We supply barbers and barber schools, who need a fresh edge for every client.
They ask for a folding straight razor that takes half of an ordinary double-edge blade.

1. Volume is 50,000 a year. Works cost is at most 4 euros without the blade.
2. It takes half a blade, snapped lengthwise: 43 x 11 x 0.10 mm, with a 37 mm edge. The broken back has half-round cut-outs of 5.5 mm diameter, 25.4 mm apart. The end tabs reach 6.5 mm from the back. Makes differ: allow edges up to 37.6 mm, and either 5.0 mm cut-outs or 6.7 mm tabs.
3. The barber changes the blade with bare fingers, without tools or loose parts. Releasing it takes 5 to 15 N, wet or dry.
4. The edge stands 0.5 to 1.2 mm out of its holder, even to 0.1 mm from end to end.
5. A push of 10 N on the edge must not shift the blade inwards. A pull of 5 N must not bring it out.
6. Folded, the edge lies inside the handle and touches nothing, even when the razor is snapped shut with 30 N at the tip.
7. Folded length is at most 175 mm, thickness at most 15 mm and mass at most 50 g.
8. It opens through at least 270 degrees and stays at any angle. The turning friction can be set between 0.03 and 0.10 N m, and reset as it wears.
9. A finger up to 17 mm thick can steady the tail end, and the razor hangs on a hook.
10. It lives with water, soap and wiping with alcohol, and must drain. It is not soaked.
11. The handle is of a natural material, dark like the metal.

We are a cutlery works with presses, grinding, milling, turning, woodworking, polishing and hand assembly. Regular suppliers do moulding, die casting, laser cutting, cold heading, heat treatment, plating and coating, and sell standard hardware.

---

## What the brief asks of a 0.1 mm blade

The blade is too thin to hold itself straight, so it must be gripped close to its edge. It must also be located positively, because friction alone won't carry 10 N. The other loads are 5 N outwards, 30 N at the tip on closing, and the effort on the lock.

Positions below are in mm from the pivot axis: x is negative towards the nose, y is positive towards the spine.

## Choosing the clamp, the lock and the stop

| Choice | Option | Result |
|---|---|---|
| Blade holder | Slot loaded from the end | Fingers push along the edge, and a slot with running clearance grips poorly |
| | Plates closed by a screw | Needs a tool, or a thumb nut that can get lost |
| | **Two plates that fan apart on the main pivot** | The blade is laid on an open face; nothing comes loose |
| Lock | Sleeve sliding along the spine | To free the 44 mm head it must park on the shank, where the fingers go |
| | **Channel swinging on a rivet** | Stays attached and leaves the shank free |
| Closing stop | Pin 20 mm from the pivot | 30 N at 100 mm becomes 150 N at the pin |
| | **Wooden rest under the nose** | Takes the 30 N directly |

The plates are 1.0 mm thick. At 1.5 mm they would add about 1,600 mm² x 1.0 mm x 0.00775 g/mm³ = 12 g, and take the 40 g razor past 50 g. With 10 N at the far end of the edge, the shank, 7.7 mm deep at its weakest notch, sees 10 x 71 / (2 x 7.7²/6) = 36 MPa.

## Locating blades that differ

Four pegs with conical tips on the rear plate enter holes in the front plate. Two stand in the cut-outs at 25.4 mm pitch, and the blade is pushed home against them. Two stand in the corner notches, clear by 0.3 mm across the blade and 0.35 mm along it. The rows leave 4.05 mm for 3.75 mm of steel. That also admits 4.0 mm (5.0 mm cut-outs) or 3.95 mm (6.7 mm tabs).

The pegs are 1.9 mm across and 0.4 mm high. Their feet stand upright for 0.1 mm, the blade's thickness, and the flanks above slope at 45 degrees, so a press can half-shear and emboss them. Separate pins would add four parts and four riveting operations, which the cost aim speaks against.

## Getting the squeeze to the lips

The channel grips near the spine, but the force is needed at the lips. Two pips, 0.15 mm high against the blade's 0.10 mm, stand at y = 2.5. The channel's edges press at y = -1.9, so the plates rock about the pips and close at y = -11.1, 1.6 mm from the cutting edge.

The walls are bent 0.16 mm closer than they sit. At 0.2 mm I estimate 27 N of squeeze and a release at 7 to 11 N wet or oiled, but about 16 N bone dry, which is over the 15 N allowed. Pips 0.05 mm higher alone add 0.05 x 9.2 / 13.6 = 0.03 mm, so each channel is set on its own plates to release at 12 to 14 N dry. The squeeze is then at least 27 x 12 / 16 = 20 N, to be tested. The lips get 20 x 4.4 / 13.6 = 6.5 N, and friction holds the blade with 2 x 6.5 x 0.2 = 2.6 N.

On 45 degree flanks a 10 N push could part the plates with up to 10 N at y = -4.45, and leave the lips only (20 x 4.4 - 10 x 6.95) / 13.6 = 1.4 N. The pegs' upright feet take the push squarely, so the lips keep their 6.5 N.

Chamfers on both spines, 1.5 mm wide and 0.55 mm deep, let the channel's walls climb on. They run 1 mm past its web, so its bends clear the corners.

## Fanning the plates apart

With the channel up, a nail in a nick in the front spine lifts the heads apart by the 0.3 mm that the pegs stand in their holes. The shank is the spring: 3 x 200,000 x 0.67 x 0.3 / 55³ = 0.7 N. On the way back, a 12 degree ramp under the front lip starts the climb over blade and pegs. A 0.1 mm boss round the pivot keeps the plates a blade's thickness apart there.

## A handle that covers the edge and clears the lock

Two scales stand 3.1 mm apart, with a spacer only at the butt. The slot stays open along back and belly, so it drains, and the tail can swing through it. Folded, the edge lies about 4 mm inside the belly. The hollow back passes about 1.6 mm below the channel, so the slot need only suit the plates.

Scales of 5 mm make 13.1 mm overall; 6 mm would make 15.1 mm and fail. The spacer's cradle follows the nose and ends short of the blade. I estimate 2.5 mm² of bearing, so 30 N gives 12 MPa. Birch takes only about 7 MPa across the grain, so the rest is likely to dent: it needs at least 30 / 7 = 4.3 mm² or a harder facing, then a test on the wood.

Both plates end in a ring with a 19 mm bore, for finger or hook. A further 25 mm of straight tang ahead of it would take the folded length from 155.5 to 180.5 mm.

## Friction that can be reset

A riveted pivot can't be adjusted, so a screw enters a tapped post. The post ends 0.7 mm below the screw's seat, so the screw squeezes the stack and not the post. A wave washer under its head keeps pressing as the wood shrinks. Two nylon washers rub on the plates, the rear one only outside the pit behind the boss: 50 N x 0.25 x (2.55 + 3.15) mm = 71 N mm, or 0.07 N m.

## Materials and processes at 50,000 a year

| Piece | Material | Process and what it asks |
|---|---|---|
| Front and rear plate | Stainless 420, blackened | Pierced, half-sheared and embossed or countersunk, blanked, hardened, lips and chamfers ground; at least 1.2 mm of steel round holes |
| Lock channel | Stainless 420, 0.4 mm, blackened | Progressive die, then hardened; 0.6 mm inside bends |
| Scales, spacer | Black dyed birch laminate | Routed from sheet; flat inner faces, outside work from one side |
| Lock rivet | Brass | Cold headed; tail set at assembly |
| End rivet, pin and tube | Brass | Cold headed; bore under three diameters deep |
| Pivot post | Brass | Cold headed, slotted, drilled, tapped |

Horn varies in size and costs more. Solid wood dyed at the surface shows pale where it is sanded; the laminate is dyed through.

Bought: M2 x 5 brass pan screw, M2 wave washer, two M3 nylon washers, and the blade.

## Order of assembly

1. Stand the post and rivet tube in the rear scale. Add a nylon washer and the glued spacer.
2. Pair the plates, lay the channel's ear on the front one, and set the lock rivet's tail through a hole in the rear plate. Set the channel's release to 12 to 14 N, dry, over a 0.1 mm strip.
3. Add the holder, second washer and front scale. Press in the rivet pin; post and tube keep everything in line while the glue sets.
4. Fit wave washer and screw, set the friction and lock the thread.
5. Sand the butt flush and oil the handle.

The user loads the blade.

## Check against the brief

1. Cost: not shown. Pressed pegs, headed brass and routed sheet serve it, but parts, finishes and hand work must be added up against 4 euros before release.
2. Blade sizes: met on paper; real blades of several makes must be measured before tooling.
3. No tools or loose parts: met. Release: met dry, as each channel is set to 12 to 14 N. Wet, that scales to between 7 x 12 / 16 = 5.3 N and 11 x 14 / 16 = 9.6 N, to be tested.
4. Edge: met for height, 0.8 mm, and at most 1.1 mm against 1.2 mm. Evenness is missed if the blade isn't pushed home; it can then sit up to 0.3 x 37 / 32.5 = 0.34 mm crooked. Pushed home, it still asks for pegs and cut-outs level within 0.1 x 25.4 / 37 = 0.07 mm, to be measured. The outer pegs must be sprung, with a firm stop behind them and wider holes in the front plate, to press every make home without a finger at the edge. To hold the tilt in 5 as well they need about 58 / 25.4 = 2.3 N each; with the 10 N push that puts 14.6 N on the inner pegs, and on 45 degree flanks 14.6 x 6.95 = 101 N mm would open the lips against 20 x 4.4 = 88 N mm. The pegs' upright feet keep them shut. The springs are still to be worked out, and may add parts and cost.
5. Push of 10 N: met by calculation between the inner pegs, if the blade is pushed home and subject to the squeeze of at least 20 N; otherwise it can shift up to 0.3 mm. At an end of the edge it is missed: the blade tilts about one peg, as 10 x 5.8 = 58 N mm beats the lips' friction of about 2 x 6.5 x 0.2 x 16 = 42 N mm. Pull of 5 N: the blade can slip 0.3 mm, then the outer pegs hold it; to be tested.
6. Edge when folded: met, 0.8 mm from the wood, and about 0.3 mm with the blade slid to its end and the pivot's play taken up. The 30 N snap isn't shown until the rest is enlarged or faced, and tested.
7. Size and mass: met, at 155.5 of 175 mm, 13.1 of 15 mm and 40 of 50 g.
8. Opening: met, about 335 degrees against 270. It stays at any angle: the holder, under 30 g and centred under 60 mm out, asks less than 0.03 x 9.81 x 0.06 = 0.018 N m. Friction: 0.03 to 0.10 N m takes 21 to 70 N of squeeze; whether the wave washer still springs at 70 N must be worked out, and the range is to be tested; the screw resets it.
9. Finger and hook: met, 19 mm for a 17 mm finger.
10. Water and alcohol: drains; corrosion, glue and the dyed, oiled wood are to be tested.
11. Handle: met, black birch with blackened steel.

Weak spots still open: the open channel hangs on one ear, which about 3 N sideways at its tip may bend; the ear must be made wider or thicker. The pips must be held between 0.12 and 0.20 mm high. The shank that flexes for loading also gives when the flat of the head is pressed; whether barbers can work with that must be asked of the buyer.

## Changes that the model still lacks

The model below still has its outer pegs fixed, so a blade can sit crooked. Its rest is still small and unfaced, and the channel's ear still weak. All three hold up its release.

design.py (build123d, millimetres) builds the pieces and their assembly, and ends with product, the parts list, where each made piece names the folder of its shop programs. Its other words: bodies: what moves as one, the first standing still; joins: how the copies of a body hold; joints: a tree, each at 0 in the pose drawn; after: joints that move first; holds_by: the pair that keeps a setting, or hand, or load; stops: copies that meet at the end of a range; order: each copy with the way it comes from, and how far; show: about six seconds of the product at work; stands: false if it is held, hung or bolted down; set: formed after fitting; limbs: a latch, tab or flap that bends as part of its piece; yearly: how many are made in a year; spec: the ratings, loads, sizes and flows of such a product; turn: leaves its place by turning.

FILE: design.py
"""Folding barber's razor with a swing lock and a finger ring. It lies flat, with the pivot on the z axis."""
from math import asin, cos, degrees, radians, sqrt

from build123d import *


# Half of a standard double-edge blade, 43 x 22 x 0.1
BLADE_L, BLADE_W, BLADE_T, EDGE_L = 43, 11, 0.1, 37
CUTOUT_PITCH = 25.4
CUTOUT_D, CENTRE_CUTOUT_D, TAB_W, TAB_R = 5.5, 5, 6.5, 0.8  # cut-outs in its broken back, and its end tabs
SLOT_L, SLOT_W = 35, 1  # what is left of its long slot
HONE_W = 0.6
BLADE_X, BLADE_Y = -78.6, -1.7  # middle of its back
EXPOSURE = 0.8

PLATE_T = 1
NOSE_X, SPINE_Y, LIP_Y = -102, 5, BLADE_Y - BLADE_W + EXPOSURE
CHIN_X, CHIN_Y, CHIN_R = -100.1, -6.5, 2  # the nose slopes back to the lip
GRIP_X, GRIP_Y, GRIP_R, GRIP_SPAN = -30.8, -3.4, 50, 34  # the hollow under the shank
NOTCHES, NOTCH_STEP, NOTCH_R, NOTCH_DEPTH, CREST_R = 10, 3.25, 2, 0.4, 0.6
PLATE_CORNERS = [  # x, y, radius: from the nose along the lip to the tang, and back along the spine
    (NOSE_X, SPINE_Y, 8), (NOSE_X, CHIN_Y, 15), (CHIN_X, LIP_Y, CHIN_R), (-57.5, LIP_Y, 2), (-50.3, -7, 15),
    (GRIP_X, GRIP_Y - GRIP_R + GRIP_R / cos(radians(GRIP_SPAN / 2)), GRIP_R),
    (-11, -7, 15), (20, -2, 0), (20, 3, 0), (0, 2, 0), (-31, SPINE_Y, 150)]
RING_AT, RING_D, RING_BORE, NECK_R = (29.4, 3), 24, 19, 3.5
EYE_D, PIVOT_HOLE = 8, 3.15  # eye round the pivot
BEVEL_W, BEVEL_ANGLE, HEEL_X = 3, 12, -52
RAMP_W, RAMP_ANGLE = 0.8, 12  # under the front lip, so that it rides over blade and pegs
NICK_X, NICK_R, NICK_DEPTH = -88, 4, 2.5  # in the front spine, for a nail to push the rear plate off
LEAD_W, LEAD_ANGLE = 1.5, 20  # on both spines, for the channel's walls to climb
LEAD_END = -57  # past the end of the channel's web, so that its bends clear the spines' corners

# Embosses of the rear plate, with flanks of 45 degrees; diameters at their feet
# The pegs' feet are upright for the blade's thickness, so that a push on it doesn't part the plates
PEG_D, PEG_H, PEG_ROUND, PEG_HOLE = 1.9, 0.4, 0.5, 2
PEG_PLAY, PEG_END_PLAY = 0.3, 0.35  # the blade bears on the inner pegs; the outer ones leave room for other makes
PEGS = [(BLADE_X + side * x, BLADE_Y - y) for side in (-1, 1) for x, y in (
    (CUTOUT_PITCH / 2, (CUTOUT_D - PEG_D) / 2), ((EDGE_L + PEG_D) / 2 + PEG_END_PLAY, TAB_W + PEG_D / 2 + PEG_PLAY))]
# The pips stand higher than the blade, and are drawn so far into the front plate: the channel rocks the lips shut about them
PIP_D, PIP_H, PIP_PITCH, PIP_Y = 1.9, BLADE_T + 0.05, 32, 2.5
PIPS = [(BLADE_X + side * PIP_PITCH / 2, PIP_Y) for side in (-1, 1)]
BOSS_D = 5.6  # the plates bear on it at the pivot
EMBOSSES = [([(x, y, BLADE_T) for x, y in PEGS], PEG_D, PEG_H - BLADE_T), (PIPS, PIP_D, PIP_H), ([(0, 0)], BOSS_D, BLADE_T)]

# Lock channel and its rivet
LOCK_T, LOCK_BEND_R = 0.4, 0.6
LOCK_Y = -1.9  # lower edge of its walls, between the pips and the lips
ROOT_PLAY = 0.08  # the walls stand off at their roots and lean in, so that only their edges grip
ROOT_Y, BEND_Z = SPINE_Y - LOCK_BEND_R, BLADE_T / 2 + PLATE_T + ROOT_PLAY - LOCK_BEND_R
LOCK_LEAN = degrees(asin(ROOT_PLAY / (ROOT_Y - LOCK_Y)))
LOCK_NOSE = [(-98, ROOT_Y), (-100.7, 2), (NOSE_X, LOCK_Y)]
WEB_NOSE = -96.6  # the bends run back to the web's end, where a nail lifts it
WEB_END, RELIEF_W = -58, 0.6  # web and rear wall end here, at a round relief, so that the channel can swing
WAIST = [(-62.5, LOCK_Y), (-58.2, 0.1), (-54.4, -1)]
EAR_TIP, EAR_TOP, LOCK_CORNER_R = (-50.2, 1.7), (-52.4, 4.7), 0.4
LOCK_PINCH = 0.16  # the walls' edges are bent so much closer than they sit, and squeeze with at least 20 N
LOCK_AT, LOCK_HEAD_D, LOCK_HEAD_H = (-54, 2.4), 3.3, 0.5
SHOULDER_D, SHOULDER_H, EAR_HOLE = 2, LOCK_T + 0.15, 2.15  # the ear turns on this shoulder
LOCK_SHANK_D, LOCK_SINK_D, TAIL_SUNK = 1.5, 2.6, 0.1  # the tail is set below the front plate's inner face
TAIL_HOLE = 2.8  # in the rear plate: room for the tail, and the way in for its punch

# Handle, along its own x axis
OPEN_ANGLE = 34.4
SCALE_T, RIVET_X = 5, -107
HANDLE_CORNERS = [  # x, y, radius: from the butt along the back to the pivot end, and home along the belly
    (-113.3, 6.5, 5.2), (-114.6, -4.7, 6.2), (-54, -17.5, 230), (11.7, -3.4, 6.2), (12, 6.3, 4), (-47.5, 0, 300)]
CROWN_W, CROWN_R, EDGE_R = 3.8, 6, 1.5
WALL_H = SCALE_T - CROWN_R + sqrt((CROWN_R - EDGE_R) ** 2 - (CROWN_W - EDGE_R) ** 2)
SPACER_FACE = [  # along the shut holder: a cradle of the chin's own shape, which ends short of the blade
    (2 * NOSE_X - CHIN_X, 2 * CHIN_Y - LIP_Y, 0), (CHIN_X, LIP_Y, CHIN_R), (-98, LIP_Y, 0.3), (-98.2, -14.5, 1.5), (-106, -17.5, 0)]
PIVOT_SEAT_D, PIVOT_SEAT_H, RIVET_SEAT_D = 5.2, 2.2, 4.2
POST_HOLE, RIVET_HOLE = 3.1, 2.6

# Fasteners of the handle
WASHER_D, WASHER_BORE, WASHER_T = 7, 3.2, 0.5  # M3 nylon washers
HEAD_WASHER_D, HEAD_WASHER_BORE, HEAD_WASHER_T = 5, 2.2, 0.5  # DIN 137 M2 wave washer: it presses on as the wood moves
PIVOT_D, POST_L, POST_LEAD = 3, 8, 0.2  # shorter than the stack, so that the screw squeezes it
POST_HEAD_D, POST_HEAD_H = 5, 1.6
POST_SLOT_W, POST_SLOT_H = 0.6, 0.7
THREAD_L, THREAD_MOUTH, TAP_DRILL, TAP_DRILL_L = 5, 2.2, 1.6, 6
SCREW_D, SCREW_L, SCREW_HEAD_D, SCREW_HEAD_H = 2, 5, 4, 1.6  # ISO 7045 M2
RIVET_HEAD_D, RIVET_HEAD_H, HEAD_ROUND = 4, 0.8, 0.2
TUBE_D, TUBE_L, TUBE_BORE, TUBE_DEPTH = 2.5, 9.5, 1.7, 5  # two-part press rivet
PIN_D, PIN_L, PIN_LEAD = 1.72, 6, 0.2  # knurled

# Heights above the floor
GAP = 2 * (WASHER_T + PLATE_T) + BLADE_T
BLADE_Z = SCALE_T + WASHER_T + PLATE_T
MID_Z = BLADE_Z + BLADE_T / 2
FACE_Z = BLADE_Z + BLADE_T + PLATE_T
TOP_Z = 2 * SCALE_T + GAP

# Travel, in degrees
FOLD_SHUT, FOLD_BACK, LOCK_OPEN, FAN_OPEN = 29.4, -308.1, 111.8, 21
FLEX, FLEX_ROOT = 0.7, -22  # the rear shank bends as its pegs climb out of their holes

UP = (Align.CENTER, Align.CENTER, Align.MIN)
DOWN = (Align.CENTER, Align.CENTER, Align.MAX)


def rounded(corners):
    """A face from corners (x, y, radius)."""
    with BuildSketch() as shape:
        with BuildLine():
            FilletPolyline([c[:2] for c in corners], radius=[c[2] for c in corners], close=True)
        make_face()
    return shape.sketch


def kinks(sketch):
    """The vertices at which a sketch's outline turns sharply."""
    edges = sketch.face().outer_wire().order_edges()
    ends = [a @ 1 for a, b in zip(edges, edges[1:] + edges[:1]) if (a % 1).get_angle(b % 0) > 1]
    return [sketch.vertices().sort_by_distance(end)[0] for end in ends]


def plate_outline(nick):
    with BuildSketch() as outline:
        add(rounded(PLATE_CORNERS))
        Circle(EYE_D / 2)
        with Locations(RING_AT):
            Circle(RING_D / 2)
        fillet(kinks(outline), NECK_R)
        span = NOTCHES * NOTCH_STEP
        with Locations((GRIP_X, GRIP_Y - GRIP_R)):
            with PolarLocations(GRIP_R + NOTCH_DEPTH - NOTCH_R, NOTCHES, 90 - (span - NOTCH_STEP) / 2, span):
                Circle(NOTCH_R, mode=Mode.SUBTRACT)
        if nick:
            with Locations((NICK_X, SPINE_Y - NICK_DEPTH + NICK_R)):
                Circle(NICK_R, mode=Mode.SUBTRACT)
        fillet(kinks(outline), CREST_R)
    return outline.sketch


def bevelled_plate(nick):
    """What both plates share: inner face on z = 0, bevel and lead-in on top."""
    with BuildPart() as plate:
        with BuildSketch():
            add(plate_outline(nick))
            Circle(PIVOT_HOLE / 2, mode=Mode.SUBTRACT)
            with Locations(RING_AT):
                Circle(RING_BORE / 2, mode=Mode.SUBTRACT)
        extrude(amount=PLATE_T)
        with Locations(Location((HEEL_X, LIP_Y + BEVEL_W, PLATE_T), (BEVEL_ANGLE, 0, 0))):
            Box(HEEL_X - NOSE_X, 2 * BEVEL_W, PLATE_T, align=(Align.MAX, Align.MAX, Align.MIN), mode=Mode.SUBTRACT)
        with Locations(Location((LEAD_END, SPINE_Y - LEAD_W, PLATE_T), (-LEAD_ANGLE, 0, 0))):
            Box(LEAD_END - NOSE_X, 2 * LEAD_W, PLATE_T, align=(Align.MAX, Align.MIN, Align.MIN), mode=Mode.SUBTRACT)
    return plate.part


def make_front_plate():
    with BuildPart() as plate:
        add(bevelled_plate(nick=True))
        with Locations(Location((HEEL_X, LIP_Y + RAMP_W), (-RAMP_ANGLE, 0, 0))):
            Box(HEEL_X - NOSE_X, 2 * RAMP_W, PLATE_T, align=Align.MAX, mode=Mode.SUBTRACT)
        with Locations(*PEGS):
            Hole(PEG_HOLE / 2)
        with Locations(Plane((*LOCK_AT, 0), z_dir=(0, 0, -1))):
            CounterSinkHole(LOCK_SHANK_D / 2, LOCK_SINK_D / 2, counter_sink_angle=90)
    return plate.part


def make_rear_plate():
    with BuildPart() as plate:
        add(bevelled_plate(nick=False).mirror(Plane.XY))
        with Locations(*PEGS):  # their upright feet, half-sheared
            Cylinder(PEG_D / 2, BLADE_T, align=UP)
            with Locations((0, 0, -PLATE_T)):
                Cylinder(PEG_D / 2, BLADE_T, align=UP, mode=Mode.SUBTRACT)
        for places, d, h in EMBOSSES:
            with Locations(*places):
                Cone(d / 2, d / 2 - h, h, align=UP)
                with Locations((0, 0, -PLATE_T)):  # a pit lies behind each emboss
                    Cone(d / 2, d / 2 - h, h, align=UP, mode=Mode.SUBTRACT)
        fillet(plate.edges().group_by(Axis.Z)[-1], PEG_ROUND)
        Hole(PIVOT_HOLE / 2)
        with Locations(LOCK_AT):
            Hole(TAIL_HOLE / 2)
    return plate.part


def lock_wall(ear):
    """A wall of the channel, up to where its bend begins."""
    with BuildSketch() as wall:
        with BuildLine():
            ThreePointArc(*LOCK_NOSE)
            Line(LOCK_NOSE[-1], WAIST[0])
            ThreePointArc(*WAIST)
            Polyline(WAIST[-1], EAR_TIP, EAR_TOP, (WEB_END + RELIEF_W, ROOT_Y))
            SagittaArc((WEB_END + RELIEF_W, ROOT_Y), (WEB_END, ROOT_Y), RELIEF_W / 2)
            Line((WEB_END, ROOT_Y), LOCK_NOSE[0])
        make_face()
        if not ear:
            split(bisect_by=Plane.YZ.offset(WEB_END), keep=Keep.BOTTOM)
        fillet([v for v in kinks(wall) if v.Y < LOCK_AT[1] or v.X > LOCK_AT[0]], LOCK_CORNER_R)
    return wall.sketch


def lock_half(ear):
    """Half of the web, one bend and its wall."""
    bend = Axis((0, ROOT_Y, BEND_Z), (1, 0, 0))
    with BuildPart() as half:
        for share in (0, 0.25, 0.5, 0.75, 1):
            with BuildSketch(Plane((WEB_END, ROOT_Y, BEND_Z)).rotated((share * (90 + LOCK_LEAN), 0, 0))):
                with Locations((0, LOCK_BEND_R)):
                    Rectangle(WEB_END - WEB_NOSE + share * (WEB_NOSE - LOCK_NOSE[0][0]), LOCK_T, align=(Align.MAX, Align.MIN))
        loft()
        with Locations((WEB_END, SPINE_Y)):
            Box(WEB_END - WEB_NOSE, LOCK_T, BEND_Z, align=(Align.MAX, Align.MIN, Align.MIN))
        wall = (Pos(Z=BEND_Z + LOCK_BEND_R) * lock_wall(ear)).rotate(bend, LOCK_LEAN)
        extrude(wall, LOCK_T, dir=Vector(0, 0, 1).rotate(Axis.X, LOCK_LEAN))
    return half.part


def make_lock_channel():
    with BuildPart() as channel:
        add([lock_half(ear=True), lock_half(ear=False).mirror(Plane.XY)])
        with Locations(LOCK_AT):
            Hole(EAR_HOLE / 2)
    return channel.part


def make_lock_rivet():
    """As set; its shoulder stands on z = 0."""
    with BuildPart() as rivet:
        with Locations((0, 0, SHOULDER_H)):
            Cylinder(LOCK_HEAD_D / 2, LOCK_HEAD_H, align=UP)
        fillet(rivet.edges().sort_by(Axis.Z)[-1], HEAD_ROUND)
        Cylinder(SHOULDER_D / 2, SHOULDER_H, align=UP)
        Cylinder(LOCK_SHANK_D / 2, PLATE_T - TAIL_SUNK, align=DOWN)
        with Locations((0, 0, TAIL_SUNK - PLATE_T)):
            tail_r = LOCK_SINK_D / 2 - TAIL_SUNK
            Cone(tail_r, LOCK_SHANK_D / 2, tail_r - LOCK_SHANK_D / 2, align=UP)
    return rivet.part


def make_blade():
    with BuildPart() as blade:
        with BuildSketch(Plane.YZ):
            Polygon((0, 0), (0, BLADE_T), (HONE_W - BLADE_W, BLADE_T), (-BLADE_W, BLADE_T / 2), (HONE_W - BLADE_W, 0), align=None)
        extrude(amount=BLADE_L / 2, both=True)
        with BuildSketch():
            SlotOverall(SLOT_L, 2 * SLOT_W)
            Circle(CENTRE_CUTOUT_D / 2)
            with GridLocations(CUTOUT_PITCH, 0, 2, 1):
                Circle(CUTOUT_D / 2)
            with Locations((0, -BLADE_W)), GridLocations(BLADE_L, 0, 2, 1):
                RectangleRounded(BLADE_L - EDGE_L, 2 * (BLADE_W - TAB_W), TAB_R)
        extrude(amount=BLADE_T, mode=Mode.SUBTRACT)
    return blade.part


def make_front_scale():
    outline = rounded(HANDLE_CORNERS)
    path = outline.wire()
    with BuildPart() as wood:
        with BuildSketch(Plane(path @ 0, x_dir=(path % 0).rotate(Axis.Z, 90), z_dir=path % 0)):
            with BuildLine():
                Polyline((CROWN_W, SCALE_T), (CROWN_W, 0), (0, 0), (0, WALL_H))
                blend = Vector(EDGE_R, WALL_H) + Vector(EDGE_R - CROWN_W, WALL_H - SCALE_T + CROWN_R).normalized() * EDGE_R
                RadiusArc((0, WALL_H), blend, EDGE_R)
                RadiusArc(blend, (CROWN_W, SCALE_T), CROWN_R)
            make_face()
        sweep(path=path)
        with BuildSketch():
            add(outline)
            offset(amount=-CROWN_W)
        extrude(amount=SCALE_T)
        with Locations((0, 0, SCALE_T)):
            CounterBoreHole(POST_HOLE / 2, PIVOT_SEAT_D / 2, PIVOT_SEAT_H)
        with Locations((RIVET_X, 0, SCALE_T)):
            CounterBoreHole(RIVET_HOLE / 2, RIVET_SEAT_D / 2, RIVET_HEAD_H)
    return wood.part


def make_rear_scale():
    return make_front_scale().mirror(Plane.XY)


def make_spacer():
    with BuildPart() as spacer:
        with BuildSketch():
            add(rounded(HANDLE_CORNERS))
            add(rounded([(2 * RIVET_X, 0, 0), *SPACER_FACE[::-1]]), rotation=FOLD_SHUT - OPEN_ANGLE, mode=Mode.INTERSECT)
        extrude(amount=GAP)
        with Locations((RIVET_X, 0)):
            Hole(RIVET_HOLE / 2)
    return spacer.part


def headed(head_d, head_h, shank_d, shank_l):
    """A flat head above z = 0 and a shank below it."""
    with BuildPart() as pin:
        Cylinder(head_d / 2, head_h, align=UP)
        fillet(pin.edges().sort_by(Axis.Z)[-1], HEAD_ROUND)
        Cylinder(shank_d / 2, shank_l, align=DOWN)
    return pin.part


def make_rivet_pin():
    with BuildPart() as pin:
        add(headed(RIVET_HEAD_D, RIVET_HEAD_H, PIN_D, PIN_L))
        chamfer(pin.edges().sort_by(Axis.Z)[0], PIN_LEAD)
    return pin.part


def make_rivet_tube():
    with BuildPart() as tube:
        add(headed(RIVET_HEAD_D, RIVET_HEAD_H, TUBE_D, TUBE_L))
        with Locations((0, 0, -TUBE_L)):
            Cylinder(TUBE_BORE / 2, TUBE_DEPTH, align=UP, mode=Mode.SUBTRACT)
    return tube.part


def make_pivot_post():
    with BuildPart() as post:
        add(headed(POST_HEAD_D, POST_HEAD_H, PIVOT_D, POST_L))
        chamfer(post.edges().sort_by(Axis.Z)[0], POST_LEAD)
        with Locations((0, 0, POST_HEAD_H)):
            Box(POST_HEAD_D, POST_SLOT_W, POST_SLOT_H, align=DOWN, mode=Mode.SUBTRACT)
        with Locations(Plane((0, 0, -POST_L), z_dir=(0, 0, -1))):
            CounterSinkHole(SCREW_D / 2, THREAD_MOUTH / 2, THREAD_L, 90)
            Hole(TAP_DRILL / 2, TAP_DRILL_L)
    return post.part


def make_pivot_screw():
    with BuildPart() as screw:
        Cylinder(SCREW_HEAD_D / 2, SCREW_HEAD_H, align=UP)
        fillet(screw.edges().sort_by(Axis.Z)[-1], SCREW_HEAD_H / 2)
        Cylinder(SCREW_D / 2, SCREW_L, align=DOWN)
        for plane in (Plane.XZ, Plane.YZ):  # cross recess
            with BuildSketch(plane):
                with Locations((0, SCREW_HEAD_H)):
                    Trapezoid(SCREW_D, 0.7 * SCREW_HEAD_H, 60, rotation=180, align=(Align.CENTER, Align.MIN))
            extrude(amount=SCREW_D / 8, both=True, mode=Mode.SUBTRACT)
    return screw.part


def flat_washer(d, bore, t):
    with BuildPart() as washer:
        Cylinder(d / 2, t, align=UP)
        Hole(bore / 2)
    return washer.part


def make_washer():
    return flat_washer(WASHER_D, WASHER_BORE, WASHER_T)


def make_head_washer():
    return flat_washer(HEAD_WASHER_D, HEAD_WASHER_BORE, HEAD_WASHER_T)


if __name__ == "__main__":
    handle, flip, washer = Rot(Z=OPEN_ANGLE), Rot(X=180), make_washer()
    assembly = Compound(children=[
        handle * Pos(Z=SCALE_T) * make_rear_scale(),  # Rear scale-1
        handle * Pos(Z=SCALE_T) * make_spacer(),  # Spacer-1
        handle * Pos(Z=SCALE_T + GAP) * make_front_scale(),  # Front scale-1
        handle * Pos(RIVET_X, 0, RIVET_HEAD_H) * flip * make_rivet_tube(),  # Rivet tube-1
        handle * Pos(RIVET_X, 0, TOP_Z - RIVET_HEAD_H) * make_rivet_pin(),  # Rivet pin-1
        handle * Pos(Z=PIVOT_SEAT_H) * flip * make_pivot_post(),  # Pivot post-1
        handle * Pos(Z=TOP_Z - PIVOT_SEAT_H) * make_head_washer(),  # Head washer-1
        handle * Pos(Z=TOP_Z - PIVOT_SEAT_H + HEAD_WASHER_T) * make_pivot_screw(),  # Pivot screw-1
        *[Pos(Z=z) * washer for z in (SCALE_T, FACE_Z)],  # Washer
        Pos(Z=BLADE_Z) * make_rear_plate(),  # Rear plate-1
        Pos(BLADE_X, BLADE_Y, BLADE_Z) * make_blade(),  # Blade-1
        Pos(Z=BLADE_Z + BLADE_T) * make_front_plate(),  # Front plate-1
        Pos(Z=MID_Z) * make_lock_channel(),  # Lock channel-1
        Pos(*LOCK_AT, FACE_Z) * make_lock_rivet(),  # Lock rivet-1
    ])

WOOD = {"material": "plywood", "finish": "#221f21 plywood"}  # black dyed birch laminate with parallel grain
STEEL = {"material": "stainless steel 420", "finish": "blackened steel"}
BRASS = {"material": "brass C260", "finish": "brass"}
product = {
    "name": "Folding barber's razor",
    "yearly": 50000,

    "pieces": {
        "Front scale": {"folder": "front_scale", **WOOD},
        "Rear scale": {"folder": "rear_scale", **WOOD},
        "Spacer": {"folder": "spacer", **WOOD},
        "Front plate": {"folder": "front_plate", **STEEL},
        "Rear plate": {"folder": "rear_plate", **STEEL},
        "Lock channel": {"folder": "lock_channel", **STEEL},
        "Lock rivet": {"folder": "lock_rivet", **BRASS, "set": True},
        "Rivet pin": {"folder": "rivet_pin", **BRASS},
        "Rivet tube": {"folder": "rivet_tube", **BRASS},
        "Pivot post": {"folder": "pivot_post", **BRASS},
        "Pivot screw": {"bought": f"ISO7045 M{SCREW_D}x{SCREW_L}", "material": "brass", "finish": "brass"},
        "Head washer": {"bought": "DIN137 M2", "material": "stainless spring steel 301", "finish": "blackened steel"},
        "Washer": {"bought": "NYLON M3"},
        "Blade": {"bought": "half of a double-edge razor blade 43 x 11 x 0.1, hardened and honed",
                  "material": "stainless steel", "finish": "chrome", "grams": 0.3},
    },
    "bodies": {
        "handle": ["Rear scale-1", "Spacer-1", "Front scale-1"],
        "holder": ["Front plate-1", "Lock rivet-1"],
        "blade plate": ["Rear plate-1", "Blade-1"],
        "channel": ["Lock channel-1"],
    },
    "joins": [
        ["Spacer-1", "Rear scale-1", "glue"],  # waterproof glue on bare wood; the handle is sanded flush and oiled afterwards
        ["Spacer-1", "Front scale-1", "glue"],
        ["Rivet pin-1", "Rivet tube-1", "press"],
        ["Lock rivet-1", "Front plate-1", "stake"],
        ["Pivot screw-1", "Pivot post-1", "glue"],  # medium thread lock, which lets the friction be set again
        ["Blade-1", "Rear plate-1", "rests"],  # only while the plates are fanned; locked, their lips pinch it
    ],

    "joints": [
        {"name": "fold", "type": "hinge", "on": "handle", "moves": "holder", "at": [0, 0, MID_Z], "axis": [0, 0, 1],
         "range": [FOLD_BACK, FOLD_SHUT], "holds_by": ["Washer-2", "Front plate-1"]},  # the rear washer rubs alike
        {"name": "lock", "type": "hinge", "on": "holder", "moves": "channel", "at": [*LOCK_AT, FACE_Z], "axis": [0, 0, -1],
         "range": [0, LOCK_OPEN], "holds_by": ["Lock channel-1", "Front plate-1"]},  # it grips both plates, and swings free once lifted
        # At 0 the pegs drop into their holes; with the holder swung further out, the plate fans further
        {"name": "fan", "type": "hinge", "on": "holder", "moves": "blade plate", "at": [0, 0, MID_Z], "axis": [0, 0, 1],
         "range": [0, FAN_OPEN], "after": {"lock": 90, "flex": FLEX}, "holds_by": ["Rear plate-1", "Front plate-1"]},
    ],
    # The whole shank bows, and the front one a little too
    "limbs": [{"name": "flex", "of": "Rear plate-1", "box": [[NOSE_X - 1, LIP_Y - 1, -2], [FLEX_ROOT, SPINE_Y + 1, 2]],
               "at": [FLEX_ROOT, 0, MID_Z], "axis": [0, -1, 0], "range": [0, FLEX], "with": ["Blade-1"], "after": {"lock": 90}}],
    "stops": [
        {"joint": "fold", "at": FOLD_SHUT, "between": ["Front plate-1", "Spacer-1"]},
        {"joint": "fold", "at": FOLD_BACK, "between": ["Lock rivet-1", "Front scale-1"]},  # the channel may meet the scales 2 degrees sooner
        {"joint": "lock", "at": 0, "between": ["Lock channel-1", "Front plate-1"]},
        {"joint": "lock", "at": LOCK_OPEN, "between": ["Lock channel-1", "Front plate-1"]},
    ],
    "order": [  # post and rivet tube stand in the rear scale, and line up all that is stacked on them while the glue sets
        {"put": ["Rear scale-1"]},
        {"put": ["Pivot post-1", "Rivet tube-1"], "from": [0, 0, -1], "travel": 15},
        {"put": ["Spacer-1", "Washer-1"], "from": [0, 0, 1], "travel": 10},
        {"group": "holder", "steps": [
            {"put": ["Rear plate-1"]},
            {"put": ["Blade-1"], "from": [0, 0, 1], "travel": 5},  # loaded by the user into the finished razor
            {"put": ["Front plate-1"], "from": [0, 0, 1], "travel": 5},
            {"put": ["Lock channel-1"], "turn": {"at": [*LOCK_AT, FACE_Z], "axis": [0, 0, -1], "angle": 100}, "from": [0, 0, 1], "travel": 8},
            {"put": ["Lock rivet-1"], "from": [0, 0, 1], "travel": 8}]},  # its tail is set through the rear plate's hole
        {"put": ["@holder"], "from": [0, 0, 1], "travel": 10},
        {"put": ["Washer-2"], "from": [0, 0, 1], "travel": 5},
        {"put": ["Front scale-1"], "from": [0, 0, 1], "travel": 10},
        {"put": ["Rivet pin-1", "Head washer-1"], "from": [0, 0, 1], "travel": 10},
        {"put": ["Pivot screw-1"], "from": [0, 0, 1], "travel": 10},
    ],
    "stands": False,  # held in the hand
    "spec": {"size": [None, None, TOP_Z], "grams": 40, "loads": [
        {"on": "Blade-1", "newtons": 10, "way": [0, 1, 0]}, {"joint": "lock", "newtons": 10}, {"joint": "fold", "newtons": 30}]},
    "show": [
        {"move": {"lock": 100}, "seconds": 0.8},
        {"move": {"flex": FLEX}, "seconds": 0.2},
        {"move": {"fan": 15}, "seconds": 0.6},
        {"move": {"fan": 0}, "seconds": 0.6},
        {"move": {"flex": 0}, "seconds": 0.2},
        {"move": {"lock": 0}, "seconds": 0.8},
        {"move": {"fold": -220}, "seconds": 1.4},
        {"move": {"fold": FOLD_SHUT}, "seconds": 1.6},
        {"move": {"fold": 0}, "seconds": 0.5},
    ],
}
